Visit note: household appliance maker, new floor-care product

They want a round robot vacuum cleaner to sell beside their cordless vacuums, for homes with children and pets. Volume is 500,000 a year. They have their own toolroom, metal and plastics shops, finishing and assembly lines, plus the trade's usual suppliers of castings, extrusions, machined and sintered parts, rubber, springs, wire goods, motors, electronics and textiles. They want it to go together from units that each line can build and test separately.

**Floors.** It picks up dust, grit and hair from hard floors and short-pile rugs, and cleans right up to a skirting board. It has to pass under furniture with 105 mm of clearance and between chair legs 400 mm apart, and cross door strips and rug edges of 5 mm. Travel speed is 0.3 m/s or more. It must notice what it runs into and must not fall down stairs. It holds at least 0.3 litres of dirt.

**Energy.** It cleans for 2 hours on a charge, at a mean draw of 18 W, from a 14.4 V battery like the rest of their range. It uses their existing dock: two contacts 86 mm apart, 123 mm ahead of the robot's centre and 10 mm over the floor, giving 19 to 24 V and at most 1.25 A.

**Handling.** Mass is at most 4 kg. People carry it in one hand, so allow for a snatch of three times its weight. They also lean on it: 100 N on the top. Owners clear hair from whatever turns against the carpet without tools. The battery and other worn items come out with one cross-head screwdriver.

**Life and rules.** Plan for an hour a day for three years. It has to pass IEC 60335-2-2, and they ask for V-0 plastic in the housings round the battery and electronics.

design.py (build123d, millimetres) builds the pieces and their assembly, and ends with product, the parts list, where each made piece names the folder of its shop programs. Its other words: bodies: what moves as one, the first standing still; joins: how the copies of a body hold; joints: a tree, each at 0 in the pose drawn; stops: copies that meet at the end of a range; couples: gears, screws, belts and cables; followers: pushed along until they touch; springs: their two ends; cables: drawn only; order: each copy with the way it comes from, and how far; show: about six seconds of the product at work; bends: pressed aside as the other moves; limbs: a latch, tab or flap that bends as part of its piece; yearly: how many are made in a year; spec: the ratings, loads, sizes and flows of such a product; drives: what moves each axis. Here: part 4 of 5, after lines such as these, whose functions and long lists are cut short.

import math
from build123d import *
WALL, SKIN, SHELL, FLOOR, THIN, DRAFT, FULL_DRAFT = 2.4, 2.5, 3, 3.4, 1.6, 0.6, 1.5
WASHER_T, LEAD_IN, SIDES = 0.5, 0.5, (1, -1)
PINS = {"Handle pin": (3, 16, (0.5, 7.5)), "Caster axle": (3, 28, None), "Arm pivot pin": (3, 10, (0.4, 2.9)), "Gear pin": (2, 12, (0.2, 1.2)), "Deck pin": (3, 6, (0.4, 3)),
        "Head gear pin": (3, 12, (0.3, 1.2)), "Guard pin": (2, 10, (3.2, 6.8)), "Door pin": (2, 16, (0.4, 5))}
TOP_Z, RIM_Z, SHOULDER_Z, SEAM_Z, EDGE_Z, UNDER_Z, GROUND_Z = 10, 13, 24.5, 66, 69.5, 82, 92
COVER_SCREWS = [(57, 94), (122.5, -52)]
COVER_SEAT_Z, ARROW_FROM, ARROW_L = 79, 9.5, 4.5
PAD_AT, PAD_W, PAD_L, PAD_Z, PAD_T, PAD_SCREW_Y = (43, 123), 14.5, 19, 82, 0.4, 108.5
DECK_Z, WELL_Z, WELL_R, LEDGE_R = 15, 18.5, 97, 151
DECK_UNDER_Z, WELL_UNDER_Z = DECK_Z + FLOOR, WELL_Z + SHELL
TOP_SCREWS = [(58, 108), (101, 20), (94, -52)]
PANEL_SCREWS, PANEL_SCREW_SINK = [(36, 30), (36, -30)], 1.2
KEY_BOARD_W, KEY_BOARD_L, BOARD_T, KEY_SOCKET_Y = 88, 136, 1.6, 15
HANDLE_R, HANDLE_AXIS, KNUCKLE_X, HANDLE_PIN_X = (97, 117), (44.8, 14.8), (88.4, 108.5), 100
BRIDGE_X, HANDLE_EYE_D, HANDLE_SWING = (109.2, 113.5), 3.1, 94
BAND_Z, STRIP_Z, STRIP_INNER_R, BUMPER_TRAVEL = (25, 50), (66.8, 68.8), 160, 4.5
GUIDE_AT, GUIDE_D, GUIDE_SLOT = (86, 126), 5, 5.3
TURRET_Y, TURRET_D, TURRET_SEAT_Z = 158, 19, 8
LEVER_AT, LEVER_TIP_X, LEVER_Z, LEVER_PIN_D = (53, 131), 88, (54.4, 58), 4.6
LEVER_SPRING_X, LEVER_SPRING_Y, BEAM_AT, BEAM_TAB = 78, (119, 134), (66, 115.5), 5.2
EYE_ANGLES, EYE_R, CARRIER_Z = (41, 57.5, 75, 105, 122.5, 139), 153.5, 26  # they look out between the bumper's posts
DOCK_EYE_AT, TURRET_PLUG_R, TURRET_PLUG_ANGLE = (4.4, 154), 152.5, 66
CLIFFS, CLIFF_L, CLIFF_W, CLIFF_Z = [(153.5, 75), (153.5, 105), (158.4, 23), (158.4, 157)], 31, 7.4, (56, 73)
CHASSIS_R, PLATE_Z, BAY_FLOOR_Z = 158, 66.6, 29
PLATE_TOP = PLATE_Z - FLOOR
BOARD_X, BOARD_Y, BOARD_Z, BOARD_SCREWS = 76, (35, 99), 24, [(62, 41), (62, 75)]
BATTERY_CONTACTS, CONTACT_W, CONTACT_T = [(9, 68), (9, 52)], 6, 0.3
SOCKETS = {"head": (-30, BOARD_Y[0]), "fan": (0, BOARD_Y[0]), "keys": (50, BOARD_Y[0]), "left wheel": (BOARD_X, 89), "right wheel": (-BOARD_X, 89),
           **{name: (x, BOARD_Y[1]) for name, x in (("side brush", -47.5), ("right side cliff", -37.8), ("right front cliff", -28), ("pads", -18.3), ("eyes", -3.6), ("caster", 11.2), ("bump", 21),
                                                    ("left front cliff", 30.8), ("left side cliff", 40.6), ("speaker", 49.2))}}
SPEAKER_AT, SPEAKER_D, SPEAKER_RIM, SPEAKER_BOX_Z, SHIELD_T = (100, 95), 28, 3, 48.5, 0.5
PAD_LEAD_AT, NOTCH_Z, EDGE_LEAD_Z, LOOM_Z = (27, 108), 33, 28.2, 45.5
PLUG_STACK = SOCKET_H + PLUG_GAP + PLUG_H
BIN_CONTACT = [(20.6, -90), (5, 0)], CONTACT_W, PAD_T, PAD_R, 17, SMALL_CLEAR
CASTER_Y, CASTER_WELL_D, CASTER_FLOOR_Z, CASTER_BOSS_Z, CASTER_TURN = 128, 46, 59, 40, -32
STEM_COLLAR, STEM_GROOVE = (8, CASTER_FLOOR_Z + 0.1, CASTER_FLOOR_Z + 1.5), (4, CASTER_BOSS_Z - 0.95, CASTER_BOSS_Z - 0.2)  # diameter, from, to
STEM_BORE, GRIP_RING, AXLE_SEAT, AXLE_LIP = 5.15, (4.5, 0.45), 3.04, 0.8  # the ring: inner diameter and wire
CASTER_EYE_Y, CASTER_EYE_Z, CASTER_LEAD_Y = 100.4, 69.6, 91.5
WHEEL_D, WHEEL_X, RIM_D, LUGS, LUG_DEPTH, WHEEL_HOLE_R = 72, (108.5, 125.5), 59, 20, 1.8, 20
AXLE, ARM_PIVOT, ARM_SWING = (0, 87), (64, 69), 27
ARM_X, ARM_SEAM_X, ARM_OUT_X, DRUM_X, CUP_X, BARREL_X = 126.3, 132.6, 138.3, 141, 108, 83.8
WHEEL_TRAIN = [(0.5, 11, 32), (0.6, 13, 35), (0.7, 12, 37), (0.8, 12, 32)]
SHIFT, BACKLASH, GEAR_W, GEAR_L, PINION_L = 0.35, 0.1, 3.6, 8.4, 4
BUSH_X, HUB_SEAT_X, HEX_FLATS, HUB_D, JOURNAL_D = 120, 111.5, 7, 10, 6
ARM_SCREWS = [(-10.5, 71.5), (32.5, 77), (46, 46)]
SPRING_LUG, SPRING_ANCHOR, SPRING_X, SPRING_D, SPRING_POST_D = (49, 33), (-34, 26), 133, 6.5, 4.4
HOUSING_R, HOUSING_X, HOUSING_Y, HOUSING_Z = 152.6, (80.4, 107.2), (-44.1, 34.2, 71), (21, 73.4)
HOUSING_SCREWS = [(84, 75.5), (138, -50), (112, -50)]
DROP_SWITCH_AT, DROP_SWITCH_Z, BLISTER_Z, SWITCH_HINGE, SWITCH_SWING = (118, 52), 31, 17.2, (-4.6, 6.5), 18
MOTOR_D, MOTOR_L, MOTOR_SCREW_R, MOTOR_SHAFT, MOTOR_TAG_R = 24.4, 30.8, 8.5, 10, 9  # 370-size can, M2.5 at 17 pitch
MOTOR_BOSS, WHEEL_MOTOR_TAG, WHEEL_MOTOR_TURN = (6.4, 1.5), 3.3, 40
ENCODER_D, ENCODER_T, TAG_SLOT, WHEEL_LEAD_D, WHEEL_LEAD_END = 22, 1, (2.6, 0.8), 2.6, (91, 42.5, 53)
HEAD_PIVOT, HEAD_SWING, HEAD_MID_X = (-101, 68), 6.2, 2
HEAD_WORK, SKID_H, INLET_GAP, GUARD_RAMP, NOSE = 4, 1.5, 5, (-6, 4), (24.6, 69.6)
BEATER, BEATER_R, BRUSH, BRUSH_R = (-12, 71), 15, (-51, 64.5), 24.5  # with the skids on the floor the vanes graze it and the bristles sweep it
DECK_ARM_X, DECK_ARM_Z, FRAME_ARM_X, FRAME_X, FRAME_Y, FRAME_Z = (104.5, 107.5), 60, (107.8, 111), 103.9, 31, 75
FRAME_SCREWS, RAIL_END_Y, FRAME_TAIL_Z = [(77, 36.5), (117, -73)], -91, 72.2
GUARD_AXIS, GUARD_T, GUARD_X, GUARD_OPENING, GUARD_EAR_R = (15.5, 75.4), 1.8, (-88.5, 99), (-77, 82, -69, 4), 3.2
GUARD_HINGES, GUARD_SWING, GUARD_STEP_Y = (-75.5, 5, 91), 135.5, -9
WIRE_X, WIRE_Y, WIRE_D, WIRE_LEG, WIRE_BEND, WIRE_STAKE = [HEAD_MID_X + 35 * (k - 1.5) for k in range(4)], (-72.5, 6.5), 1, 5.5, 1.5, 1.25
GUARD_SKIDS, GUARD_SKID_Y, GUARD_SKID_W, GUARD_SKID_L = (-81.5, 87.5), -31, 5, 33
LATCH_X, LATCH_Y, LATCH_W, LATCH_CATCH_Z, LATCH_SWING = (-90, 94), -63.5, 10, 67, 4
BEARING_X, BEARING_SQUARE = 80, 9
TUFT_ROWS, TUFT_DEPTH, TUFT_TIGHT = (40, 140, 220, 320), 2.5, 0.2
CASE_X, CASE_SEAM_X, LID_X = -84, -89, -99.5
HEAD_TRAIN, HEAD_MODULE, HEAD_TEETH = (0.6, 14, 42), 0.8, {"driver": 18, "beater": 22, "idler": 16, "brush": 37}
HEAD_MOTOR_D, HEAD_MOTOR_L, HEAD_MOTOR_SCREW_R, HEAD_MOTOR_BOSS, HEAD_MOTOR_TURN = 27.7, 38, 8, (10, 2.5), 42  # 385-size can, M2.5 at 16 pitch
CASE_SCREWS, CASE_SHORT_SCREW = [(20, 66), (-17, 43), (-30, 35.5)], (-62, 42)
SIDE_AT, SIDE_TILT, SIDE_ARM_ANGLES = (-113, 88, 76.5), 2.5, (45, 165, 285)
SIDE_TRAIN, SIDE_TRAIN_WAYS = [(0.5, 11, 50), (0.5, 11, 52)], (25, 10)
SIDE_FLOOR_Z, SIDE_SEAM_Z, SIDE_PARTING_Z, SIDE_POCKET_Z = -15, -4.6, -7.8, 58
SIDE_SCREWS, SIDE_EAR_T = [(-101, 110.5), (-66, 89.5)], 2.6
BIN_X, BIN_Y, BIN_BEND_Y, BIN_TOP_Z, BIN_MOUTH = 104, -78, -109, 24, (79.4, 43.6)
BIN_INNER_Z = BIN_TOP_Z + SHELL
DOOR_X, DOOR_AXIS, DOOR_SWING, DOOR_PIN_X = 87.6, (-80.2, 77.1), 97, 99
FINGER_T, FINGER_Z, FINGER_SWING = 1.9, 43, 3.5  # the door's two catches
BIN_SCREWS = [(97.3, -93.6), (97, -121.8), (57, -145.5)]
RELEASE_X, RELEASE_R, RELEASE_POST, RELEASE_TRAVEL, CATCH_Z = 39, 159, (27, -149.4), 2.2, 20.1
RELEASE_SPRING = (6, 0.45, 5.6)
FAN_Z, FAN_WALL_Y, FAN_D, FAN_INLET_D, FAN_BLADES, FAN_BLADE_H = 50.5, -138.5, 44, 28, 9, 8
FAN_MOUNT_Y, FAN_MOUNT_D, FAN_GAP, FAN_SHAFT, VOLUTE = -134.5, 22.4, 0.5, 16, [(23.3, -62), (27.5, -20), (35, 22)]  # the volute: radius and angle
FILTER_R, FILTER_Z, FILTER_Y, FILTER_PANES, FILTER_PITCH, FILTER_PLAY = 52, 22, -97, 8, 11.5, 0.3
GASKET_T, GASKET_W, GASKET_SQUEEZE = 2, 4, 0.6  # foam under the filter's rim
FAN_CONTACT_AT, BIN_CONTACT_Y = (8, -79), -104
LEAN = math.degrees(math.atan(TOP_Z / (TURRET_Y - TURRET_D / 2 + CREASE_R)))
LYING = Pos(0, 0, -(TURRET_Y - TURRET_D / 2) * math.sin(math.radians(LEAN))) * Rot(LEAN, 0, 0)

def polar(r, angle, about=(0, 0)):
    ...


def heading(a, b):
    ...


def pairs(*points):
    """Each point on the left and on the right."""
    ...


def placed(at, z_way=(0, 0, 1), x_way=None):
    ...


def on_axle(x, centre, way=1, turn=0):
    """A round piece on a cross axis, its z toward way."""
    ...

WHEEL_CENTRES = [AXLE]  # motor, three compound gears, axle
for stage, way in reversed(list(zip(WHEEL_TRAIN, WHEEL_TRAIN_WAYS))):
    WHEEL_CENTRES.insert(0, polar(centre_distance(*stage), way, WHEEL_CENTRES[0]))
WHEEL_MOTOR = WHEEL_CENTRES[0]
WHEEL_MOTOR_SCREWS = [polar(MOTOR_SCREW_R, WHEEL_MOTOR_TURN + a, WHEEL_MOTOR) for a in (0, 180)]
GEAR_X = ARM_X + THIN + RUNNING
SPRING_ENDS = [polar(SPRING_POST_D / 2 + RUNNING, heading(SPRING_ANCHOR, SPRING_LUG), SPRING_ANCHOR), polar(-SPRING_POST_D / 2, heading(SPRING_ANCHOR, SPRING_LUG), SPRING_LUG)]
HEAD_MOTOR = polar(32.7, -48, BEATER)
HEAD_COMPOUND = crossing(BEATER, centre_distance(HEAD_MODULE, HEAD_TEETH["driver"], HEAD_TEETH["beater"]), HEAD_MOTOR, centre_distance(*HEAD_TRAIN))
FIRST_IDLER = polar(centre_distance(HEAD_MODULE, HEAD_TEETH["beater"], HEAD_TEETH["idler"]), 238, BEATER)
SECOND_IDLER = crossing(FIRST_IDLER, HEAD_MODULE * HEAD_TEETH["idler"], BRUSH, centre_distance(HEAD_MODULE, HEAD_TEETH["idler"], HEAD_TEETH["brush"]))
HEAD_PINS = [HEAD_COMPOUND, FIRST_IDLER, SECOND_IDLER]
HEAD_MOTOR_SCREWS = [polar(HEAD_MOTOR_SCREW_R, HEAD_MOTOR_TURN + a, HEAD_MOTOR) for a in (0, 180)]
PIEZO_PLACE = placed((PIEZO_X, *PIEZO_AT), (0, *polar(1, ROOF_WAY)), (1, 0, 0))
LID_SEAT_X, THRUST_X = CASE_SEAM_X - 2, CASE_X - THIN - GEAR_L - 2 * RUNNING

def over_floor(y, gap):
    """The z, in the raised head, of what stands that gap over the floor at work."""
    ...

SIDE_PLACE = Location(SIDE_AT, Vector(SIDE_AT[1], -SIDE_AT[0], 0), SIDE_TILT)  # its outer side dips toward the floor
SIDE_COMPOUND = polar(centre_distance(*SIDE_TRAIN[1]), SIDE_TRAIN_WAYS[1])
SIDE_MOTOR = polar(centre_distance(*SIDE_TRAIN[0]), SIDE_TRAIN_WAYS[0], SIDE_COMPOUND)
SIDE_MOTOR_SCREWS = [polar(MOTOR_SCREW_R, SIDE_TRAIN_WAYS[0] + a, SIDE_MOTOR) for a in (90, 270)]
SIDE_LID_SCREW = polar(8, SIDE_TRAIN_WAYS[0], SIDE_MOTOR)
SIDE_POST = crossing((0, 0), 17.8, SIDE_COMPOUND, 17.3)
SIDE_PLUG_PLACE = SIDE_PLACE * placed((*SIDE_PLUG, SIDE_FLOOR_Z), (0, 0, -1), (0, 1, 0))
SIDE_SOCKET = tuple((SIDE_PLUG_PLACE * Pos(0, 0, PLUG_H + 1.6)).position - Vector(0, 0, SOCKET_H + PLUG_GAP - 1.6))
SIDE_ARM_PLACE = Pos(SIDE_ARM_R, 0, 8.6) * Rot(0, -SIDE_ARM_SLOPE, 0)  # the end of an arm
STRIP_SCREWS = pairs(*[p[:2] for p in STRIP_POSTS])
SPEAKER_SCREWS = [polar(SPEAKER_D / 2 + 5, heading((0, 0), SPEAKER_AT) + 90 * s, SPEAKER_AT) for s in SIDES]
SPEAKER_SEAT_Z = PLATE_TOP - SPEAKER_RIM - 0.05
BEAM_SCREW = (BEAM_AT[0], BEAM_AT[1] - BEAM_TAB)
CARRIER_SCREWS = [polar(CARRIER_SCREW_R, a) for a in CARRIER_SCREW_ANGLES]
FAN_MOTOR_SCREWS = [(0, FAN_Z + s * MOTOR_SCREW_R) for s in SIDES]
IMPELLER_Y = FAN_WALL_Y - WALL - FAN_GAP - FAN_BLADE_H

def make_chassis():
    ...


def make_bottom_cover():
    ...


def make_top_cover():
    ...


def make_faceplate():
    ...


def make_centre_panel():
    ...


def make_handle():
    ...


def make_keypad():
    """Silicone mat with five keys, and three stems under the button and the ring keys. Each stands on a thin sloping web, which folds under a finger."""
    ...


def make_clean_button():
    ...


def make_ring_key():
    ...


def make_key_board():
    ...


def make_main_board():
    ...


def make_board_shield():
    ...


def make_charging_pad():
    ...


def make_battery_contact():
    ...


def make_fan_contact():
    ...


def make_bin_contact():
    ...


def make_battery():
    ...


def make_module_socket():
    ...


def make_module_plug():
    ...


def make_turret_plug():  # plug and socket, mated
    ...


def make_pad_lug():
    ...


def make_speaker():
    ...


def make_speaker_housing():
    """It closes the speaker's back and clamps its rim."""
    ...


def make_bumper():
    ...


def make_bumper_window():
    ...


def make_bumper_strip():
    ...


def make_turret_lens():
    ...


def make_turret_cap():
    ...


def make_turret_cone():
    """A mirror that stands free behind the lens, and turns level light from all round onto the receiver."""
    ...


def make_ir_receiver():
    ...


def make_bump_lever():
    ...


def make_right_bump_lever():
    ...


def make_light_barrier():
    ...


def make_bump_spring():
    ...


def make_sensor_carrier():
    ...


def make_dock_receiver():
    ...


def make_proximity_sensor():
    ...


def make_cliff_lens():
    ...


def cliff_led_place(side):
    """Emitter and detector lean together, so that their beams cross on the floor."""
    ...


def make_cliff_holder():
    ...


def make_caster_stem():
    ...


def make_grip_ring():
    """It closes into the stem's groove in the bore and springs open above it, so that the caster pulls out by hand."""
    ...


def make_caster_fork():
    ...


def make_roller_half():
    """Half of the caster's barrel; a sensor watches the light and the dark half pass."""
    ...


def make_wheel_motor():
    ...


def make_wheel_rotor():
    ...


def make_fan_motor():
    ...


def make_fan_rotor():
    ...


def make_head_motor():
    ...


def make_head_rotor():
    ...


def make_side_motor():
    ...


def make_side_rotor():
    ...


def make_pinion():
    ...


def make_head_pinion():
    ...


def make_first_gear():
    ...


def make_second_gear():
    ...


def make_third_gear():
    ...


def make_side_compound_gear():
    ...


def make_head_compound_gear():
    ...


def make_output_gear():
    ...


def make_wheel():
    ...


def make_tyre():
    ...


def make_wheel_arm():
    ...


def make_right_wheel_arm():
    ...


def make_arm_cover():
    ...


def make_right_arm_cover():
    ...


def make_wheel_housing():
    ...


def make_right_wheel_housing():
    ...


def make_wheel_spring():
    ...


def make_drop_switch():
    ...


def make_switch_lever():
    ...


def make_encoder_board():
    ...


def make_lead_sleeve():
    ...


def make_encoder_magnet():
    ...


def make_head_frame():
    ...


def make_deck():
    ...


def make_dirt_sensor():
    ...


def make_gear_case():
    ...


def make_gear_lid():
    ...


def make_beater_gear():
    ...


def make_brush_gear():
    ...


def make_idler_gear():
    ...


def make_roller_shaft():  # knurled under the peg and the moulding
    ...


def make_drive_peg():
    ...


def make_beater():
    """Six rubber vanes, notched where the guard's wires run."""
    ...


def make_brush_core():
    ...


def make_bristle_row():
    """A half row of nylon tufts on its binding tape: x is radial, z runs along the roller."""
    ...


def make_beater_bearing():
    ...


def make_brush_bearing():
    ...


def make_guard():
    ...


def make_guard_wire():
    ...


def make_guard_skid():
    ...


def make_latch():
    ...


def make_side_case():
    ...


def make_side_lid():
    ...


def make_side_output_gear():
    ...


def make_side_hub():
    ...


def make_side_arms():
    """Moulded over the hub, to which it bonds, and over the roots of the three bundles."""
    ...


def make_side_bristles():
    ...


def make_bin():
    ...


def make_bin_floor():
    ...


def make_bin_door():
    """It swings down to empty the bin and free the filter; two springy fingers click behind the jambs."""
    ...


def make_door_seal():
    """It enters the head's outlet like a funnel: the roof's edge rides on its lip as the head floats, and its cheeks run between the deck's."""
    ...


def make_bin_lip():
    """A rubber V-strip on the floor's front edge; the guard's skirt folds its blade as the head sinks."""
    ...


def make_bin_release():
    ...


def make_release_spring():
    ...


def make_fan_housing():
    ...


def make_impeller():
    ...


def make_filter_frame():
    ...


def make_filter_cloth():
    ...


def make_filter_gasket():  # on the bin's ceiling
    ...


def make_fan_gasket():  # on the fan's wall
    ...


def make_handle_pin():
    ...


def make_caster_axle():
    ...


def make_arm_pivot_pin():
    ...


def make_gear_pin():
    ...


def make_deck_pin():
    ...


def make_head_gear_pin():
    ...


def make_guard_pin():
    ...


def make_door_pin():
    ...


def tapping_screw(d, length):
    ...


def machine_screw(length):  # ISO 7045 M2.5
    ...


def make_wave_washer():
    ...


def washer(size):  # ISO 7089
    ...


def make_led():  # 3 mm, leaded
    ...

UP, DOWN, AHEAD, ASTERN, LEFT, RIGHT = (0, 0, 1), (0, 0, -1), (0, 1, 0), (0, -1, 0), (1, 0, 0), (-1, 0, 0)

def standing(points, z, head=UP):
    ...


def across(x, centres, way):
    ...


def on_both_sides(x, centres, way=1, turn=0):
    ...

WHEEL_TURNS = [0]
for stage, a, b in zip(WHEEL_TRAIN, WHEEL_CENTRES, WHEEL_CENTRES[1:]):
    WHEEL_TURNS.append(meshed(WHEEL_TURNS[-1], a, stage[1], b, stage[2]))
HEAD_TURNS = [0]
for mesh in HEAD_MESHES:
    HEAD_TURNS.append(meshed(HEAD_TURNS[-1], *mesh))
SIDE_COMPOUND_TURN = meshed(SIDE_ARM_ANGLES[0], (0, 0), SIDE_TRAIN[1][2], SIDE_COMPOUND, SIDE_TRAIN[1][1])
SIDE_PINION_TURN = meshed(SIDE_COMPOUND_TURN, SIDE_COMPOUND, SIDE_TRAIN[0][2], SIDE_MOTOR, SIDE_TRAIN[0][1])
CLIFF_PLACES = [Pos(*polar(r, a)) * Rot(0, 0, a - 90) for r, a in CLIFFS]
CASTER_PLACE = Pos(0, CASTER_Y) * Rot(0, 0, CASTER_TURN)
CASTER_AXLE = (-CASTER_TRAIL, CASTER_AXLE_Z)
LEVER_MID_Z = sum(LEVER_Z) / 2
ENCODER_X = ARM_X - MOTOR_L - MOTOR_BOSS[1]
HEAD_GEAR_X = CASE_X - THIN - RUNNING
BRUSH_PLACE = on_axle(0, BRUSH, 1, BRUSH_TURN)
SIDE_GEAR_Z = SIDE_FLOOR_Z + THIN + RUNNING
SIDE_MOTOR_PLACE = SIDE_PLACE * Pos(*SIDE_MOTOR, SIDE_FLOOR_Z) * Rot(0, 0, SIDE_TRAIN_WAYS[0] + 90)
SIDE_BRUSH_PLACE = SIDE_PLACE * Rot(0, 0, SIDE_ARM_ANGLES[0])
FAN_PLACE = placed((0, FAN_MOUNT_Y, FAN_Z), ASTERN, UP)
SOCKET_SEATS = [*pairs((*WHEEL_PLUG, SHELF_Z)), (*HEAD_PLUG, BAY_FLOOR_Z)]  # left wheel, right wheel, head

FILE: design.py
TURRET_PLUG_PLACE = placed((*polar(TURRET_PLUG_R, TURRET_PLUG_ANGLE), CARRIER_Z), DOWN, (*polar(1, TURRET_PLUG_ANGLE + 90), 0))
SPRING_WAY = (0, *polar(1, heading(SPRING_ANCHOR, SPRING_LUG)))


def copies_at(places, piece):
    return [place * piece for place in places]


if __name__ == "__main__":
    small_screw, medium_screw, long_screw, large_screw = tapping_screw(2.2, 6.5), tapping_screw(2.2, 9.5), tapping_screw(2.2, 13), tapping_screw(2.9, 9.5)
    motor_screw, gear_pin, brass_pinion = machine_screw(5), make_gear_pin(), make_pinion()
    roller_half, drive_peg, idler = make_roller_half(), make_drive_peg(), make_idler_gear()
    assembly = Compound(children=[
        Pos() * make_chassis(),  # Chassis-1
        Pos() * make_bottom_cover(),  # Bottom cover-1
        *copies_at(standing(pairs(*COVER_SCREWS), COVER_SEAT_Z), medium_screw),  # Cover screw
        Pos() * make_top_cover(),  # Top cover-1
        *copies_at(standing(pairs(*TOP_SCREWS), DECK_Z, DOWN), large_screw),  # Top screw
        Pos() * make_faceplate(),  # Faceplate-1
        Pos() * make_centre_panel(),  # Centre panel-1
        *copies_at(standing(pairs(*PANEL_SCREWS), WELL_UNDER_Z - PANEL_SCREW_SINK), tapping_screw(2.2, 8)),  # Panel screw
        Pos() * make_handle(),  # Handle-1
        *copies_at(on_both_sides(HANDLE_PIN_X, [HANDLE_AXIS]), make_handle_pin()),  # Handle pin
        *copies_at(on_both_sides(KNUCKLE_X[1], [HANDLE_AXIS]), make_wave_washer()),  # Handle washer
        Pos() * make_keypad(),  # Keypad-1
        Pos() * make_clean_button(),  # Clean button-1
        *copies_at([Rot(0, 0, 0), Rot(0, 0, 180)], make_ring_key()),  # Ring key
        Pos(0, 0, WELL_Z) * Rot(0, 180, 0) * make_key_board(),  # Key board-1
        Pos(0, 0, BOARD_Z) * make_main_board(),  # Main board-1
        Pos(0, 0, BOARD_Z - SHIELD_T) * make_board_shield(),  # Board shield-1
        *copies_at(standing(pairs(*BOARD_SCREWS), BOARD_Z - SHIELD_T, DOWN), large_screw),  # Board screw
        *copies_at([placed((*p, BOARD_Z + BOARD_T), UP, AHEAD) for p in pairs(*BATTERY_CONTACTS)], make_battery_contact()),  # Battery contact
        Pos() * make_battery(),  # Battery-1
        *copies_at([placed((x, y - 3.5, PLATE_Z), UP, AHEAD) for x, y in pairs((PAD_AT[0], PAD_SCREW_Y))], make_charging_pad()),  # Charging pad
        *copies_at([placed((s * PAD_AT[0], PAD_SCREW_Y, PLATE_Z + PAD_T), UP, (-s, 0, 0)) for s in SIDES], make_pad_lug()),  # Pad lug
        *copies_at(standing(pairs((PAD_AT[0], PAD_SCREW_Y)), PLATE_Z + PAD_T + WASHER_T), small_screw),  # Pad screw
        *copies_at([*[placed(p, UP, LEFT) for p in SOCKET_SEATS], placed(SIDE_SOCKET, UP, AHEAD)], make_module_socket()),  # Module socket
        *copies_at([*[placed((x, y, z + PLUG_STACK), DOWN, LEFT) for x, y, z in SOCKET_SEATS], SIDE_PLUG_PLACE], make_module_plug()),  # Module plug
        *copies_at([placed((x, y + 3, WELL_UNDER_Z), UP, ASTERN) for x, y in pairs(FAN_CONTACT_AT)], make_fan_contact()),  # Fan contact
        *copies_at(standing(pairs(FAN_CONTACT_AT), WELL_UNDER_Z + CONTACT_T), small_screw),  # Fan contact screw
        placed((*SPEAKER_AT, PLATE_TOP), DOWN) * make_speaker(),  # Speaker-1
        Pos() * make_speaker_housing(),  # Speaker housing-1
        *copies_at(standing(SPEAKER_SCREWS, SPEAKER_SEAT_Z - 2, DOWN), small_screw),  # Speaker screw
        *copies_at(CLIFF_PLACES, make_cliff_lens()),  # Cliff lens
        *copies_at(CLIFF_PLACES, make_cliff_holder()),  # Cliff holder
        *copies_at([p * cliff_led_place(1) for p in CLIFF_PLACES], make_led()),  # Cliff emitter
        *copies_at([p * cliff_led_place(-1) for p in CLIFF_PLACES], make_led()),  # Cliff detector
        Pos() * make_sensor_carrier(),  # Sensor carrier-1
        *copies_at(standing(CARRIER_SCREWS, CARRIER_Z, DOWN), tapping_screw(2.2, 8)),  # Carrier screw
        *copies_at([Pos(*polar(EYE_R, a), CARRIER_Z + 2) * Rot(0, 0, a) for a in EYE_ANGLES], make_proximity_sensor()),  # Proximity sensor
        *copies_at(standing(pairs(DOCK_EYE_AT), CARRIER_Z + 2), make_dock_receiver()),  # Dock receiver
        TURRET_PLUG_PLACE * make_turret_plug(),  # Turret plug-1
        placed((0, CASTER_EYE_Y, CASTER_EYE_Z), UP, AHEAD) * make_proximity_sensor(),  # Caster sensor-1
        Pos() * make_bumper(),  # Bumper-1
        Pos() * make_bumper_window(),  # Bumper window-1
        Pos() * make_bumper_strip(),  # Bumper strip-1
        *copies_at(standing(STRIP_SCREWS, STRIP_Z[0] + 0.2), long_screw),  # Strip screw
        Pos(0, TURRET_Y) * make_turret_lens(),  # Turret lens-1
        Pos(0, TURRET_Y) * make_turret_cap(),  # Turret cap-1
        Pos(0, TURRET_Y) * make_turret_cone(),  # Turret cone-1
        Pos(0, TURRET_Y, TURRET_SEAT_Z + 3) * make_ir_receiver(),  # Beacon receiver-1
        Pos() * make_bump_lever(),  # Left bump lever-1
        Pos() * make_right_bump_lever(),  # Right bump lever-1
        *copies_at(standing(pairs(LEVER_AT), LEVER_Z[0] - 0.2, DOWN), washer(2.5)),  # Lever washer
        *copies_at(standing(pairs(LEVER_AT), LEVER_Z[0] - 0.2 - WASHER_T, DOWN), small_screw),  # Lever screw
        *copies_at([placed((x, y, LEVER_MID_Z), AHEAD) for x, y in pairs((LEVER_SPRING_X, LEVER_SPRING_Y[0]))], make_bump_spring()),  # Bump spring
        *copies_at(standing(pairs(BEAM_AT), LEVER_Z[1] + 1.4), make_light_barrier()),  # Light barrier
        *copies_at(standing(pairs(BEAM_SCREW), LEVER_Z[1] + 1.4 - THIN, DOWN), small_screw),  # Barrier screw
        CASTER_PLACE * make_caster_fork(),  # Caster fork-1
        CASTER_PLACE * make_caster_stem(),  # Caster stem-1
        Pos(0, CASTER_Y, STEM_GROOVE[2] - GRIP_RING[1] / 2) * make_grip_ring(),  # Caster clip-1
        CASTER_PLACE * on_axle(-PINS["Caster axle"][1] / 2, CASTER_AXLE) * make_caster_axle(),  # Caster axle-1
        CASTER_PLACE * on_axle(0, CASTER_AXLE, 1, 25) * roller_half,  # Light roller half-1
        CASTER_PLACE * on_axle(0, CASTER_AXLE, 1, 205) * roller_half,  # Dark roller half-1
        Pos() * make_wheel_housing(),  # Left wheel housing-1
        Pos() * make_right_wheel_housing(),  # Right wheel housing-1
        *copies_at(standing(pairs(*HOUSING_SCREWS), PLATE_Z + 2), small_screw),  # Housing screw
        Pos() * make_wheel_arm(),  # Left wheel arm-1
        Pos() * make_right_wheel_arm(),  # Right wheel arm-1
        Pos() * make_arm_cover(),  # Left arm cover-1
        Pos() * make_right_arm_cover(),  # Right arm cover-1
        *copies_at(on_both_sides(ARM_SEAM_X + THIN, ARM_SCREWS), small_screw),  # Arm screw

        *copies_at([on_axle(s * x, ARM_PIVOT, s * inward) for s in SIDES for x, inward in ((HOUSING_X[0] + 0.2, 1), (ARM_OUT_X - 0.6, -1))], make_arm_pivot_pin()),  # Arm pivot pin
        *copies_at(on_both_sides(ARM_X, [WHEEL_MOTOR], 1, WHEEL_MOTOR_TURN), make_wheel_motor()),  # Wheel motor
        *copies_at(on_both_sides(ARM_X, [WHEEL_MOTOR]), make_wheel_rotor()),  # Wheel motor rotor
        *copies_at(on_both_sides(ARM_X + THIN, WHEEL_MOTOR_SCREWS), motor_screw),  # Wheel motor screw
        *copies_at([*on_both_sides(ARM_X + MOTOR_SHAFT - PINION_L, [WHEEL_MOTOR]), SIDE_PLACE * Pos(*SIDE_MOTOR, SIDE_GEAR_Z) * Rot(0, 0, SIDE_PINION_TURN)], brass_pinion),  # Pinion
        *copies_at(on_both_sides(GEAR_X + GEAR_L, [WHEEL_CENTRES[1]], -1, WHEEL_TURNS[1]), make_first_gear()),  # First gear
        *copies_at(on_both_sides(GEAR_X, [WHEEL_CENTRES[2]], 1, WHEEL_TURNS[2]), make_second_gear()),  # Second gear
        *copies_at(on_both_sides(GEAR_X + GEAR_L, [WHEEL_CENTRES[3]], -1, WHEEL_TURNS[3]), make_third_gear()),  # Third gear
        *copies_at(on_both_sides(GEAR_X, [AXLE], 1, WHEEL_TURNS[4]), make_output_gear()),  # Output gear
        *copies_at([*on_both_sides(ARM_X, WHEEL_CENTRES[1:4]), SIDE_PLACE * Pos(*SIDE_COMPOUND, SIDE_FLOOR_Z)], gear_pin),  # Gear pin
        *copies_at(on_both_sides(GEAR_X, [AXLE], 1, WHEEL_TURNS[4]), make_wheel()),  # Wheel
        *copies_at(on_both_sides(sum(WHEEL_X) / 2, [AXLE], 1, WHEEL_TURNS[4]), make_tyre()),  # Tyre
        *copies_at(on_both_sides(HUB_SEAT_X, [AXLE], -1), washer(3)),  # Wheel washer
        *copies_at(on_both_sides(HUB_SEAT_X - WASHER_T, [AXLE], -1), large_screw),  # Wheel screw
        *copies_at(on_both_sides(ENCODER_X, [WHEEL_MOTOR], -1, WHEEL_MOTOR_TURN), make_encoder_board()),  # Encoder board
        *copies_at(standing(pairs(WHEEL_LEAD_END), WHEEL_LEAD_END[2]), make_lead_sleeve()),  # Lead sleeve
        *copies_at(on_both_sides(ENCODER_X - 3.2, [WHEEL_MOTOR], -1), make_encoder_magnet()),  # Encoder magnet
        *copies_at([placed((s * SPRING_X, *SPRING_ENDS[0]), SPRING_WAY) for s in SIDES], make_wheel_spring()),  # Wheel spring
        *copies_at(standing(pairs(DROP_SWITCH_AT), DROP_SWITCH_Z), make_drop_switch()),  # Drop switch
        *copies_at(standing(pairs(DROP_SWITCH_AT), DROP_SWITCH_Z), make_switch_lever()),  # Drop switch lever
        Pos() * make_head_frame(),  # Head frame-1
        *copies_at(standing(pairs(*FRAME_SCREWS), FRAME_Z + 2), small_screw),  # Frame screw
        Pos() * make_deck(),  # Deck-1
        *copies_at(on_both_sides(FRAME_ARM_X[1], [HEAD_PIVOT], -1), make_deck_pin()),  # Deck pin
        PIEZO_PLACE * make_dirt_sensor(),  # Dirt sensor-1
        Pos() * make_gear_case(),  # Gear case-1
        Pos() * make_gear_lid(),  # Gear lid-1
        *copies_at(across(LID_SEAT_X, CASE_SCREWS, -1), long_screw),  # Case screw
        on_axle(LID_SEAT_X, CASE_SHORT_SCREW, -1) * small_screw,  # Short case screw-1
        on_axle(CASE_X, HEAD_MOTOR, -1, HEAD_MOTOR_TURN) * make_head_motor(),  # Head motor-1
        on_axle(CASE_X, HEAD_MOTOR, -1) * make_head_rotor(),  # Head motor rotor-1
        *copies_at(across(CASE_X - THIN, HEAD_MOTOR_SCREWS, -1), motor_screw),  # Head motor screw
        on_axle(THRUST_X + PINION_L, HEAD_MOTOR, -1) * make_head_pinion(),  # Head pinion-1
        on_axle(HEAD_GEAR_X - GEAR_L, HEAD_COMPOUND, 1, HEAD_TURNS[1]) * make_head_compound_gear(),  # Head compound gear-1
        on_axle(HEAD_GEAR_X, BEATER, -1, HEAD_TURNS[2]) * make_beater_gear(),  # Beater gear-1
        on_axle(HEAD_GEAR_X, FIRST_IDLER, -1, HEAD_TURNS[3]) * idler,  # Idler gear-1
        on_axle(HEAD_GEAR_X, SECOND_IDLER, -1, HEAD_TURNS[4]) * idler,  # Idler gear-2
        on_axle(HEAD_GEAR_X, BRUSH, -1, HEAD_TURNS[5]) * make_brush_gear(),  # Brush gear-1
        *copies_at(across(CASE_X, HEAD_PINS, -1), make_head_gear_pin()),  # Head gear pin
        *copies_at(across(0, [BEATER, BRUSH], 1), make_roller_shaft()),  # Roller shaft
        on_axle(0, BEATER, 1, HEAD_TURNS[2]) * drive_peg,  # Drive peg-1
        on_axle(0, BRUSH, 1, HEAD_TURNS[5]) * drive_peg,  # Drive peg-2
        on_axle(0, BEATER, 1, 27) * make_beater(),  # Beater-1
        BRUSH_PLACE * make_brush_core(),  # Brush core-1
        *copies_at([BRUSH_PLACE * Rot(0, 0, a) * Pos(0, 0, HEAD_MID_X) * Rot(flip, 0, 0) for a in TUFT_ROWS for flip in (0, 180)], make_bristle_row()),  # Bristle row
        on_axle(BEARING_X, BEATER) * make_beater_bearing(),  # Beater bearing-1
        on_axle(BEARING_X, BRUSH) * make_brush_bearing(),  # Brush bearing-1
        Pos() * make_guard(),  # Guard-1
        *copies_at([on_axle(x - 5, GUARD_AXIS) for x in GUARD_HINGES[::2]], make_guard_pin()),  # Guard pin
        *copies_at([Pos(x, 0, 0) for x in WIRE_X], make_guard_wire()),  # Guard wire
        *copies_at([Pos(x, GUARD_SKID_Y, over_floor(GUARD_SKID_Y, SKID_H)) * Rot(-HEAD_WORK, 0, 0) for x in GUARD_SKIDS], make_guard_skid()),  # Guard skid
        *copies_at([Pos(x, 0, 0) for x in LATCH_X], make_latch()),  # Latch
        SIDE_PLACE * make_side_case(),  # Side brush case-1
        SIDE_PLACE * make_side_lid(),  # Side brush lid-1
        SIDE_PLACE * Pos(*SIDE_LID_SCREW, SIDE_SEAM_Z + THIN) * small_screw,  # Lid screw-1
        SIDE_PLACE * placed((*SIDE_POST, SIDE_FLOOR_Z), DOWN) * small_screw,  # Lid screw-2
        *copies_at(standing(SIDE_SCREWS, PLATE_Z + SIDE_EAR_T), medium_screw),  # Side case screw
        SIDE_MOTOR_PLACE * make_side_motor(),  # Side motor-1
        SIDE_MOTOR_PLACE * make_side_rotor(),  # Side motor rotor-1
        *copies_at([SIDE_PLACE * Pos(*p, SIDE_FLOOR_Z + THIN) for p in SIDE_MOTOR_SCREWS], motor_screw),  # Side motor screw
        SIDE_PLACE * Pos(*SIDE_COMPOUND, SIDE_GEAR_Z) * Rot(0, 0, SIDE_COMPOUND_TURN) * make_side_compound_gear(),  # Side compound gear-1
        SIDE_BRUSH_PLACE * make_side_output_gear(),  # Side output gear-1
        SIDE_BRUSH_PLACE * make_side_hub(),  # Side brush hub-1
        SIDE_BRUSH_PLACE * make_side_arms(),  # Side brush arms-1
        *copies_at([SIDE_PLACE * Rot(0, 0, a) * SIDE_ARM_PLACE for a in SIDE_ARM_ANGLES], make_side_bristles()),  # Side bristles
        Pos() * make_bin(),  # Bin-1
        Pos() * make_bin_floor(),  # Bin floor-1
        *copies_at(standing(pairs(*BIN_SCREWS), SEAM_Z + 2), medium_screw),  # Bin screw
        Pos() * make_bin_door(),  # Bin door-1
        Pos() * make_door_seal(),  # Door seal-1
        Pos() * make_bin_lip(),  # Bin lip-1
        *copies_at(on_both_sides(DOOR_PIN_X, [DOOR_AXIS], -1), make_door_pin()),  # Door pin
        Pos() * make_bin_release(),  # Bin release-1
        *copies_at(standing(pairs(RELEASE_POST), BIN_TOP_Z, DOWN), make_release_spring()),  # Release spring
        *copies_at(standing(pairs(RELEASE_POST), BIN_INNER_Z), washer(2.5)),  # Release washer
        *copies_at(standing(pairs(RELEASE_POST), BIN_INNER_Z + WASHER_T), small_screw),  # Release screw
        *copies_at([placed((x, y + BIN_CONTACT[4], BIN_TOP_Z), DOWN, ASTERN) for x, y in pairs((FAN_CONTACT_AT[0], BIN_CONTACT_Y))], make_bin_contact()),  # Bin contact
        *copies_at(standing(pairs((FAN_CONTACT_AT[0], BIN_CONTACT_Y)), BIN_TOP_Z - PAD_T, DOWN), small_screw),  # Bin contact screw
        Pos() * make_fan_housing(),  # Fan housing-1
        FAN_PLACE * make_fan_motor(),  # Fan motor-1
        FAN_PLACE * make_fan_rotor(),  # Fan motor rotor-1
        *copies_at([placed((x, FAN_MOUNT_Y - WALL, z), ASTERN) for x, z in FAN_MOTOR_SCREWS], motor_screw),  # Fan motor screw
        placed((0, IMPELLER_Y, FAN_Z), AHEAD) * make_impeller(),  # Impeller-1
        Pos() * make_filter_frame(),  # Filter frame-1
        Pos() * make_filter_cloth(),  # Filter cloth-1
        Pos(0, 0, BIN_INNER_Z) * make_filter_gasket(),  # Filter gasket-1
        placed((0, FAN_WALL_Y + GASKET_T, FILTER_Z), ASTERN, LEFT) * make_fan_gasket(),  # Fan gasket-1
    ])
    assembly.location = LYING



def at(*point):
    return list((LYING * Pos(*point)).position)


def way(*direction):
    return list((Rot(LEAN, 0, 0) * Pos(*direction)).position)


def named(piece, *numbers):
    return [f"{piece}-{n}" for n in numbers or (1,)]


def each(piece, count, first=1):
    return named(piece, *range(first, first + count))


def ones(*pieces):
    return [f"{piece}-1" for piece in pieces]


def made(name, material, finish, **more):
    return {"folder": name.lower().replace(" ", "_"), "material": material, "finish": finish, **more}


def unit(name, finish, grams, material, **more):
    return {"bought": name, "finish": finish, "grams": grams, "material": material, **more}


def motor_pieces(piece, name, grams, screw_r=MOTOR_SCREW_R):
    holes = [{"male": False, "d": 2.5, "pitch": 0.45, "from": [s * screw_r, 0, 0], "to": [s * screw_r, 0, -4]} for s in SIDES]
    name = f"{name}, knurled shaft"
    return {piece: unit(name, "zinc steel", 0.62 * grams, "steel", threads=holes), f"{piece} rotor": unit(name, "steel", 0.38 * grams, "steel")}


def hinge(name, on, point, axis, travel=None, moves=None, **more):
    return {"name": name, "type": "hinge", "on": on, "moves": moves or name, "at": at(*point), "axis": way(*axis), **({"range": travel} if travel else {}), **more}


def slide(name, on, point, axis, travel, **more):
    return {**hinge(name, on, point, axis, travel, **more), "type": "slide"}


def geared(follows, drive, own_teeth, other_teeth, own, other):
    return {"follows": follows, "drive": drive, "ratio": -other_teeth / own_teeth, "between": [own, other]}


def put(copies, direction=None, travel=20, **more):
    copies = [copies] if isinstance(copies, str) else copies
    return {"put": copies, **({"from": way(*direction), "travel": travel} if direction else {}), **more}


def group(name, *steps):
    return {"group": name, "steps": list(steps)}


def cable(d, colour, *corners, on="frame", to=None, slack=0):
    """Straight runs with bends of 3.6 diameters; the last bend is a free loop, if the cable ends on another body."""
    spots = [Vector(c) for c in corners]
    ways = [(b - a).normalized() for a, b in zip(spots, spots[1:])]
    through = [(on, spots[0], ways[0])]
    for spot, coming, going in zip(spots[1:], ways, ways[1:]):
        loop = to and spot is spots[-2]
        reach = slack if loop else 3.6 * d * math.tan(math.radians(coming.get_angle(going)) / 2)
        through += [(on, spot - coming * reach, coming), (to if loop else on, spot + going * reach, going)]
    through.append((to or on, spots[-1], ways[-1]))
    return {"d": d, "finish": f"{colour} plastic", "through": [[body, at(*p), way(*w)] for body, p, w in through]}


def from_edge(socket, along=0):
    """The mouth of a socket at the main board's edge."""
    x, y = SOCKETS[socket]
    return (x + along, y, EDGE_LEAD_Z) if y in BOARD_Y else (x, y + along, EDGE_LEAD_Z)


def from_front(socket, along, z):
    """Out of a socket at the main board's front edge, and up to the level at which the loom runs."""
    x, y, _ = mouth = from_edge(socket, along)
    return mouth, (x, y + 9, EDGE_LEAD_Z), (x, y + 9, z)


BLACK, GLOSS, GRAPHITE, GREY, BLUE, YELLOW, WHITE = (f"{c} plastic" for c in ("#38393c", "#141416", "#58595c", "#aeb0b6", "#3440a4", "#e6dc1c", "#f0eee6"))
POM, SIDE_WAY = "acetal (POM)", tuple((SIDE_PLACE * Pos(0, 0, 1)).position - SIDE_PLACE.position)
MOULDINGS = [
    ("PC-ABS V0", BLACK, "Chassis, Bottom cover, Top cover, Bin, Fan housing, Sensor carrier, Speaker housing, Cliff holder"), ("PC-ABS V0", "#161a40 plastic", "Left wheel housing, Right wheel housing"),
    ("PC-ABS", BLACK, "Bumper, Bumper strip, Wheel"), ("ABS", BLACK, "Guard skid"),
    ("PC-ABS", GRAPHITE, "Faceplate, Handle, Bin release"),
    ("PC V0", GLOSS, "Centre panel"), ("PC-ABS", GLOSS, "Left wheel arm, Right wheel arm, Left arm cover, Right arm cover"), ("ABS", GLOSS, "Ring key, Turret cap"),
    ("PC-ABS", BLUE, "Head frame, Side brush case, Side brush lid"),
    ("PC-ABS", GREY, "Deck, Guard, Gear case, Gear lid, Brush core"),
    ("PC", "clear", "Cliff lens, Turret lens"), ("PC", "#c8cac8 plastic", "Clean button"), ("PC", "#1c1618 plastic", "Bumper window"), ("PC", "clear #6c6c74 plastic", "Bin floor, Bin door"),
    ("PP", "#2c55c8 plastic", "Filter frame"), ("PA6-GF30", BLACK, "Impeller"),
    (POM, YELLOW, "Beater bearing, Brush bearing"), ("ABS", YELLOW, "Side brush hub"), (POM, GLOSS, "Caster fork"), (POM, GREY, "Drive peg"),
    (POM, WHITE, "Left bump lever, Right bump lever, First gear, Third gear, Head compound gear, Idler gear, Side compound gear"),
    ("PA6", WHITE, "Second gear, Output gear, Beater gear, Brush gear, Side output gear"),
    ("TPE", "#3c3a3c rubber", "Beater"), ("TPE", "#f4f0dc rubber", "Side brush arms"), ("rubber NR", "#5c606c rubber", "Tyre"), ("silicone", "#1c1c1e rubber", "Keypad"),
    ("rubber EPDM", "#1c1c1e rubber", "Door seal, Bin lip"), ("ABS", "chrome", "Turret cone"),
]
# Thread-formers lock themselves in the plastic; the M2.5 motor screws go in with thread locker
SCREWS = {
    "TAPPING 2.9x9.5": "Top screw, Board screw, Wheel screw",
    "TAPPING 2.2x6.5": "Pad screw, Speaker screw, Lever screw, Barrier screw, Fan contact screw, Housing screw, Arm screw, Frame screw, Short case screw, Lid screw, Bin contact screw, Release screw",
    "TAPPING 2.2x8": "Panel screw, Carrier screw", "TAPPING 2.2x9.5": "Side case screw, Bin screw, Cover screw", "TAPPING 2.2x13": "Strip screw, Case screw",
    "ISO7045 M2.5x5": "Wheel motor screw, Head motor screw, Side motor screw, Fan motor screw", "ISO7089 M3": "Wheel washer", "ISO7089 M2.5": "Release washer, Lever washer",
}
pieces = {
    **{name: made(name, material, finish) for material, finish, names in MOULDINGS for name in names.split(", ")},
    **{name: {"bought": standard} for standard, names in SCREWS.items() for name in names.split(", ")},
    "Light roller half": made("Roller half", "ABS", "#f6f6f6 plastic"), "Dark roller half": made("Roller half", "ABS", GLOSS),
    **{name: made(name, "FR4", "green") for name in ("Main board", "Key board", "Encoder board")},
    **{name: made(name, "spring steel", "steel") for name in ("Wheel spring", "Bump spring", "Release spring")},
    **{name: made(name, "phosphor bronze", "nickel", flexible=True) for name in ("Battery contact", "Fan contact")},
    **{name: made(name, "brass C260", "nickel") for name in ("Charging pad", "Bin contact")},
    **{name: made(name, "brass C360", "brass") for name in ("Pinion", "Head pinion")},
    **{name: made(name, "foam", "#3a3a3c foam") for name in ("Filter gasket", "Fan gasket")},
    "Board shield": made("Board shield", "PC", GLOSS), "Caster stem": made("Caster stem", "cold-heading steel C10C", "zinc steel"),
    **{name: made(name, "stainless steel 304", "stainless steel") for name in (*PINS, "Roller shaft")},
    "Guard wire": made("Guard wire", "stainless steel 304", "stainless steel", set=True), "Latch": made("Latch", POM, YELLOW, set=True),
    **motor_pieces("Wheel motor", "brushed DC motor 370 size 14.4 V 6 W 8500 rpm", 56), **motor_pieces("Fan motor", "brushed DC motor 370 size 14.4 V 7 W 12000 rpm", 56),
    **motor_pieces("Head motor", "brushed DC motor 385 size 14.4 V 12 W 6600 rpm", 82, HEAD_MOTOR_SCREW_R), **motor_pieces("Side motor", "brushed DC motor 320 size 14.4 V 2 W 8600 rpm", 40),
    "Battery": unit("lithium-ion battery pack 14.4 V 3.5 Ah, four 18650 cells in series, with protection board and thermistor", "#20242a plastic", 310, "ABS"),
    "Handle washer": unit("crest-to-crest wave spring washer 6 x 4, 12 N at 0.7 mm, 15 N/mm", "stainless steel", 0.04, "spring steel", flexible=True),
    "Lead sleeve": unit("strain-relief sleeve 2.6", "#141416 rubber", 0.1, "rubber NR"),
    "Speaker": unit("speaker 28 mm 32 ohm 0.5 W", GLOSS, 12, "steel"),
    "Drop switch": unit("microswitch with hinge lever 30 V 1 A", GLOSS, 1, "PA6"), "Drop switch lever": unit("microswitch with hinge lever 30 V 1 A", "stainless steel", 0.1, "stainless steel"),
    "Encoder magnet": unit("ferrite ring magnet 13 x 2 x 3, 8 poles", "#2a2a2a plastic", 1.5, "PA6"),
    "Light barrier": unit("slotted photo-interrupter 3.3 V", GLOSS, 0.7, "PC"), "Proximity sensor": unit("reflective infrared sensor 3.3 V", GLOSS, 0.6, "PC"),
    "Beacon receiver": unit("infrared receiver 38 kHz 3.3 V", GLOSS, 0.3, "PC"), "Dirt sensor": unit("piezo disc 20 mm", "brass", 1, "brass"),
    "Dock receiver": unit("infrared receiver 38 kHz 3.3 V, side-looking", GLOSS, 0.4, "PC"), "Caster sensor": unit("reflective infrared sensor 3.3 V", GLOSS, 0.6, "PC"),
    "Cliff emitter": unit("infrared LED 3 mm 940 nm 50 mA", "clear", 0.1, "PC"), "Cliff detector": unit("infrared phototransistor 3 mm 940 nm with daylight filter", GLOSS, 0.1, "PC"),
    "Module socket": unit("blind-mate connector socket, 6 ways, keyed, 3 A", WHITE, 0.8, "PA6"), "Module plug": unit("blind-mate connector plug, 6 ways, keyed, 3 A", WHITE, 0.8, "PA6"),
    "Turret plug": unit("wire-to-wire connector pair, 3 ways, keyed, 1 A", WHITE, 0.6, "PA6"), "Pad lug": unit("crimp ring terminal M2.5", "tin", 0.3, "brass"),
    "Caster clip": unit("round-wire circlip, grip ring for a 5 mm caster stem", "blackened steel", 0.02, "spring steel", flexible=True),
    "Bristle row": unit("nylon bristle tufts with wire anchors, on tape", "#26262c plastic", 1.2, "PA6", flexible=True), "Side bristles": unit("nylon bristle bundle with a fused root", "#e8e8e8 plastic", 0.2, "PA6", flexible=True),
    "Filter cloth": unit("microfibre filter cloth", "#eee8dc fabric", 1, "PP"),
}

bodies = {
    "frame": ["Chassis-1"],
    "handle": ["Handle-1", *each("Handle pin", 2)],
    "bumper": [*ones("Bumper", "Bumper window", "Bumper strip", "Turret lens", "Turret cap", "Turret cone", "Beacon receiver"), *each("Strip screw", 10)],
    "caster": ones("Caster fork", "Caster stem", "Caster clip", "Caster axle"), "caster roller": ones("Light roller half", "Dark roller half"),
    "head": [*ones("Deck", "Dirt sensor", "Gear case", "Gear lid", "Short case screw", "Head motor", "Beater bearing", "Brush bearing"), *each("Case screw", 3), *each("Head motor screw", 2), *each("Head gear pin", 3), *each("Guard pin", 2)],
    "guard": ["Guard-1", *each("Guard wire", 4), *each("Guard skid", 2), *each("Latch", 2)],
    "head rotor": ones("Head motor rotor", "Head pinion"), "head compound": ["Head compound gear-1"], "first idler": ["Idler gear-1"], "second idler": ["Idler gear-2"],
    "beater": ones("Beater gear", "Roller shaft", "Drive peg", "Beater"), "bristle roller": ["Brush gear-1", "Roller shaft-2", "Drive peg-2", "Brush core-1", *each("Bristle row", 8)],
    "side rotor": ["Side motor rotor-1", "Pinion-3"], "side compound": ["Side compound gear-1"],
    "side brush": [*ones("Side output gear", "Side brush hub", "Side brush arms"), *each("Side bristles", 3)],
    "bin": [*ones("Bin", "Bin floor", "Bin lip", "Fan housing", "Fan motor", "Filter gasket", "Fan gasket"), *each("Bin screw", 6), *each("Door pin", 2), *each("Bin contact", 2), *each("Bin contact screw", 2), *each("Fan motor screw", 2), *each("Release spring", 2)],
    "bin release": ["Bin release-1", *each("Release washer", 2), *each("Release screw", 2)], "fan": ones("Fan motor rotor", "Impeller"),
    "bin door": ones("Bin door", "Door seal"), "filter": ones("Filter frame", "Filter cloth"),
}
side_point = lambda centre, z: tuple((SIDE_PLACE * Pos(*centre, z)).position)
bin_out = {"bin release": RELEASE_TRAVEL, "bin": 80}
door_free = {**bin_out, "left door catch": FINGER_SWING, "right door catch": FINGER_SWING}
joints = [
    hinge("handle", "frame", (0, *HANDLE_AXIS), RIGHT, [0, HANDLE_SWING], lifted=True, holds_by=["Handle washer-1", "Handle-1"]),
    # In its slots the bumper also skews, so that a hit on one side works one lever only
    slide("bumper", "frame", (0, GUIDE_AT[1], STRIP_Z[1]), ASTERN, [0, BUMPER_TRAVEL]),
    hinge("caster", "frame", (0, CASTER_Y, CASTER_FLOOR_Z - 10), UP),
    hinge("caster roller", "caster", tuple((CASTER_PLACE * Pos(0, *CASTER_AXLE)).position), (*polar(1, CASTER_TURN), 0)),
    hinge("head", "frame", (0, *HEAD_PIVOT), LEFT, [0, HEAD_SWING], holds_by="load"),
    hinge("guard", "head", (0, *GUARD_AXIS), RIGHT, [0, GUARD_SWING], after={"right latch": LATCH_SWING, "left latch": LATCH_SWING}, holds_by="hand"),
    hinge("beater", "head", (HEAD_GEAR_X, *BEATER), LEFT), hinge("bristle roller", "head", (HEAD_GEAR_X, *BRUSH), LEFT),
    *[hinge(name, "head", (HEAD_GEAR_X - 4, *centre), LEFT) for name, centre in zip(("head rotor", "head compound", "first idler", "second idler"), (HEAD_MOTOR, *HEAD_PINS))],
    *[hinge(name, "frame", side_point(centre, SIDE_GEAR_Z + 4), SIDE_WAY) for name, centre in (("side brush", (0, 0)), ("side compound", SIDE_COMPOUND), ("side rotor", SIDE_MOTOR))],
    slide("bin", "frame", (0, BIN_BEND_Y, SEAM_Z), ASTERN, [0, bin_out["bin"]], comes_out=True, after={"bin release": RELEASE_TRAVEL}),
    slide("bin release", "bin", (0, RELEASE_POST[1], BIN_TOP_Z), UP, [0, RELEASE_TRAVEL]),
    hinge("bin door", "bin", (0, *DOOR_AXIS), LEFT, [0, DOOR_SWING], after=door_free, holds_by="hand"),
    slide("filter", "bin", (0, FILTER_Y, BIN_INNER_Z), AHEAD, [0, 62], comes_out=True, after={**door_free, "bin door": 90}),
    hinge("fan", "bin", (0, FAN_MOUNT_Y, FAN_Z), ASTERN),
]
stops = [
    {"joint": "bumper", "at": 0, "between": ["Bumper strip-1", "Chassis-1"]}, {"joint": "bumper", "at": BUMPER_TRAVEL, "between": ["Bumper strip-1", "Chassis-1"]},
    {"joint": "head", "at": 0, "between": ["Deck-1", "Chassis-1"]}, {"joint": "head", "at": HEAD_SWING, "between": ["Deck-1", "Head frame-1"]},
    {"joint": "handle", "at": 0, "between": ["Handle-1", "Top cover-1"]}, {"joint": "handle", "at": HANDLE_SWING, "between": ["Handle-1", "Faceplate-1"]},
    {"joint": "bin door", "at": 0, "between": ["Bin door-1", "Bin-1"]}, {"joint": "bin door", "at": DOOR_SWING, "between": ["Bin door-1", "Bin floor-1"]},
    {"joint": "guard", "at": GUARD_SWING, "between": ["Guard-1", "Head frame-1"]},
    {"joint": "bin release", "at": 0, "between": ["Release washer-1", "Bin-1"]}, {"joint": "bin release", "at": RELEASE_TRAVEL, "between": ["Bin release-1", "Bin-1"]},
]
couples = [
    geared("head compound", "beater", HEAD_TEETH["driver"], HEAD_TEETH["beater"], "Head compound gear-1", "Beater gear-1"),
    geared("head rotor", "head compound", *HEAD_TRAIN[1:], "Head pinion-1", "Head compound gear-1"),
    geared("first idler", "beater", HEAD_TEETH["idler"], HEAD_TEETH["beater"], "Idler gear-1", "Beater gear-1"),
    geared("second idler", "first idler", HEAD_TEETH["idler"], HEAD_TEETH["idler"], "Idler gear-2", "Idler gear-1"),
    geared("bristle roller", "second idler", HEAD_TEETH["brush"], HEAD_TEETH["idler"], "Brush gear-1", "Idler gear-2"),
    geared("side compound", "side brush", *SIDE_TRAIN[1][1:], "Side compound gear-1", "Side output gear-1"),
    geared("side rotor", "side compound", *SIDE_TRAIN[0][1:], "Pinion-3", "Side compound gear-1"),
]

drives = [
    {"joint": "beater", "by": ones("Head motor", "Head motor rotor"), "rated": 0.05, "peak": 0.12, "speed": 10800},
    {"joint": "side brush", "by": ones("Side motor", "Side motor rotor"), "rated": 0.03, "peak": 0.12, "speed": 2400},
    {"joint": "fan", "by": ones("Fan motor", "Fan motor rotor"), "rated": 0.004, "peak": 0.02, "speed": 72000},
]
joins = [
    ["Faceplate-1", "Top cover-1", "snap"], ["Side brush hub-1", "Side output gear-1", "snap"], ["Clean button-1", "Keypad-1", "press"],
    ["Turret lens-1", "Bumper-1", "glue"], ["Turret cap-1", "Turret lens-1", "glue"], ["Beacon receiver-1", "Turret lens-1", "glue"],
    ["Caster stem-1", "Caster fork-1", "press"], ["Caster axle-1", "Caster fork-1", "snap"], ["Light roller half-1", "Dark roller half-1", "weld"],
    ["Dirt sensor-1", "Deck-1", "glue"], ["Head pinion-1", "Head motor rotor-1", "press"], ["Beater-1", "Roller shaft-1", "overmould"], ["Brush core-1", "Roller shaft-2", "overmould"],
    ["Pinion-3", "Side motor rotor-1", "press"], ["Gear pin-7", "Side brush case-1", "press"], *[["Side brush arms-1", insert, "overmould"] for insert in ("Side brush hub-1", *each("Side bristles", 3))],
    ["Impeller-1", "Fan motor rotor-1", "press"], ["Filter cloth-1", "Filter frame-1", "overmould"],
    ["Turret cone-1", "Turret cap-1", "glue"], ["Caster sensor-1", "Chassis-1", "glue"], ["Turret plug-1", "Sensor carrier-1", "press"],
    ["Door seal-1", "Bin door-1", "glue"], ["Bin lip-1", "Bin floor-1", "glue"], ["Filter gasket-1", "Bin-1", "glue"], ["Fan gasket-1", "Fan housing-1", "glue"],
    *[[plug, f"{module}-1", "press"] for plug, module in zip(each("Module plug", 4), ("Left wheel housing", "Right wheel housing", "Head frame", "Side brush case"))],
    *[[f"Drive peg-{n}", f"Roller shaft-{n}", "press"] for n in (1, 2)],
    *[[copy, "Main board-1", "solder"] for copy in each("Battery contact", 4)],
    *[[copy, "Guard-1", "stake"] for copy in (*each("Guard wire", 4), *each("Latch", 2))],
    *[[copy, "Guard-1", "glue"] for copy in each("Guard skid", 2)], *[[copy, "Sensor carrier-1", "glue"] for copy in (*each("Proximity sensor", 6), *each("Dock receiver", 2))],
    *[[copy, seat, "press"] for piece, count, seat in (
        ("Ring key", 2, "Keypad-1"), ("Handle pin", 2, "Handle-1"), ("Cliff lens", 4, "Chassis-1"), ("Module socket", 4, "Chassis-1"), ("Door pin", 2, "Bin floor-1"),
        ("Deck pin", 2, "Head frame-1"), ("Head gear pin", 3, "Gear case-1"), ("Guard pin", 2, "Deck-1"),
        ("Bristle row", 8, "Brush core-1")) for copy in each(piece, count)],
]
springs = [{"copy": f"Release spring-{n}", "from": ["bin", at(x, y, BIN_TOP_Z)], "to": ["bin release", at(x, y, BIN_TOP_Z - RELEASE_SPRING[2])]} for n, (x, y) in enumerate(pairs(RELEASE_POST), 1)]
followers, wheel_modules = [], []

for n, (s, side) in enumerate(zip(SIDES, ("left", "right")), 1):
    arm, wheel, lever, outward, inward = f"{side} arm", f"{side} wheel", f"{side} bump lever", (s, 0, 0), (-s, 0, 0)
    housing, case, cover, bump_lever = (f"{side.title()} {piece}-1" for piece in ("wheel housing", "wheel arm", "arm cover", "bump lever"))
    own = lambda *names: [f"{name}-{n}" for name in names]
    share = lambda piece, count: each(piece, count, 1 + count * (n - 1))
    shafts = [f"{side} rotor", f"{side} first gear", f"{side} second gear", f"{side} third gear", wheel]
    gears = own("Pinion", "First gear", "Second gear", "Third gear", "Output gear")
    bodies.update({
        arm: [case, cover, *own("Wheel motor", "Encoder board", "Lead sleeve"), *share("Arm screw", 3), *share("Wheel motor screw", 2), *share("Gear pin", 3)],
        shafts[0]: own("Wheel motor rotor", "Pinion", "Encoder magnet"), **{shaft: [gear] for shaft, gear in zip(shafts[1:4], gears[1:4])},
        wheel: own("Output gear", "Wheel", "Tyre", "Wheel washer", "Wheel screw"), lever: [bump_lever], f"{side} drop switch": own("Drop switch lever")})
    joints += [hinge(arm, "frame", (s * CUP_X, *ARM_PIVOT), LEFT, [0, ARM_SWING]), hinge(lever, "frame", (s * LEVER_AT[0], LEVER_AT[1], LEVER_MID_Z), (0, 0, -s), [0, 9]),
               hinge(f"{side} drop switch", "frame", (s * DROP_SWITCH_AT[0], DROP_SWITCH_AT[1] + SWITCH_HINGE[0], DROP_SWITCH_Z + SWITCH_HINGE[1]), RIGHT, [0, SWITCH_SWING]),
               *[hinge(shaft, arm, (s * (GEAR_X + 2), *centre), LEFT) for shaft, centre in zip(shafts, WHEEL_CENTRES)]]
    stops += [{"joint": arm, "at": 0, "between": [case, housing]}, {"joint": arm, "at": ARM_SWING, "between": [cover, housing]}]
    couples += [geared(shafts[k], shafts[k + 1], *WHEEL_TRAIN[k][1:], gears[k], gears[k + 1]) for k in (3, 2, 1, 0)]
    drives.append({"joint": wheel, "by": own("Wheel motor", "Wheel motor rotor"), "rated": 0.28, "peak": 0.47, "speed": 790})
    followers += [{"joint": lever, "between": [bump_lever, "Bumper strip-1"], "toward": -1}, {"joint": f"{side} drop switch", "between": [*own("Drop switch lever"), case], "toward": -1}]
    springs += [{"copy": f"Wheel spring-{n}", "from": ["frame", at(s * SPRING_X, *SPRING_ENDS[0])], "to": [arm, at(s * SPRING_X, *SPRING_ENDS[1])]},
                {"copy": f"Bump spring-{n}", "from": ["frame", at(s * LEVER_SPRING_X, LEVER_SPRING_Y[0], LEVER_MID_Z)], "to": [lever, at(s * LEVER_SPRING_X, LEVER_SPRING_Y[1], LEVER_MID_Z)]}]
    joins += [[*own("Pinion", "Wheel motor rotor"), "press"], [*own("Encoder magnet", "Wheel motor rotor"), "press"], [*own("Encoder board", "Wheel motor"), "solder"], [*own("Tyre", "Wheel"), "press"], [*own("Drop switch"), housing, "glue"],
              [*own("Lead sleeve", "Encoder board"), "glue"], *[[pin, case, "press"] for pin in share("Gear pin", 3)], *[[pin, housing, "press"] for pin in share("Arm pivot pin", 2)]]
    inner_pin, outer_pin = share("Arm pivot pin", 2)
    wheel_modules += [
        group(f"{side} motor", put(own("Wheel motor", "Wheel motor rotor")), put(own("Encoder board"), inward), put(own("Lead sleeve"), inward), put(own("Encoder magnet"), inward)),
        group(f"{side} tyred wheel", put(own("Wheel")), put(own("Tyre"), outward)),
        group(f"{side} drive", put(case), put(share("Gear pin", 3), outward), put(f"@{side} motor", inward, 60), put(share("Wheel motor screw", 2), outward), put(gears[0], outward),
              put(gears[4], outward, 40), put(gears[2], outward), put([gears[1], gears[3]], outward), put(cover, outward), put(share("Arm screw", 3), outward),
              put(f"@{side} tyred wheel", inward, 30), put(own("Wheel washer"), inward), put(own("Wheel screw"), inward)),
        group(f"{side} wheel module", put(housing), put(own("Module plug"), DOWN), put(own("Drop switch", "Drop switch lever"), UP, 60), put(f"@{side} drive", UP, 70), put(inner_pin, inward), put(outer_pin, outward), put(own("Wheel spring"), inward, 30)),
        group(f"{side} lever", put(bump_lever), put(own("Bump spring"), ASTERN))]

cliff_sensors = [group(f"cliff sensor {n}", put(f"Cliff holder-{n}"), put([f"Cliff emitter-{n}", f"Cliff detector-{n}"], (*polar(1, a), 0)), put(f"Cliff lens-{n}", UP)) for n, (_, a) in enumerate(CLIFFS, 1)]
order = [
    *wheel_modules, *cliff_sensors,
    group("caster roller", put("Dark roller half-1"), put("Light roller half-1", tuple((CASTER_PLACE * on_axle(0, (0, 0), 1, 25) * Pos(0, 1, 0)).position - CASTER_PLACE.position))),
    group("caster wheel", put("@caster roller"), put("Caster axle-1", (*polar(1, CASTER_TURN), 0), 40)),
    group("caster", put("Caster fork-1"), put("Caster stem-1", DOWN), put("Caster clip-1", DOWN), put("@caster wheel", UP, 30)),
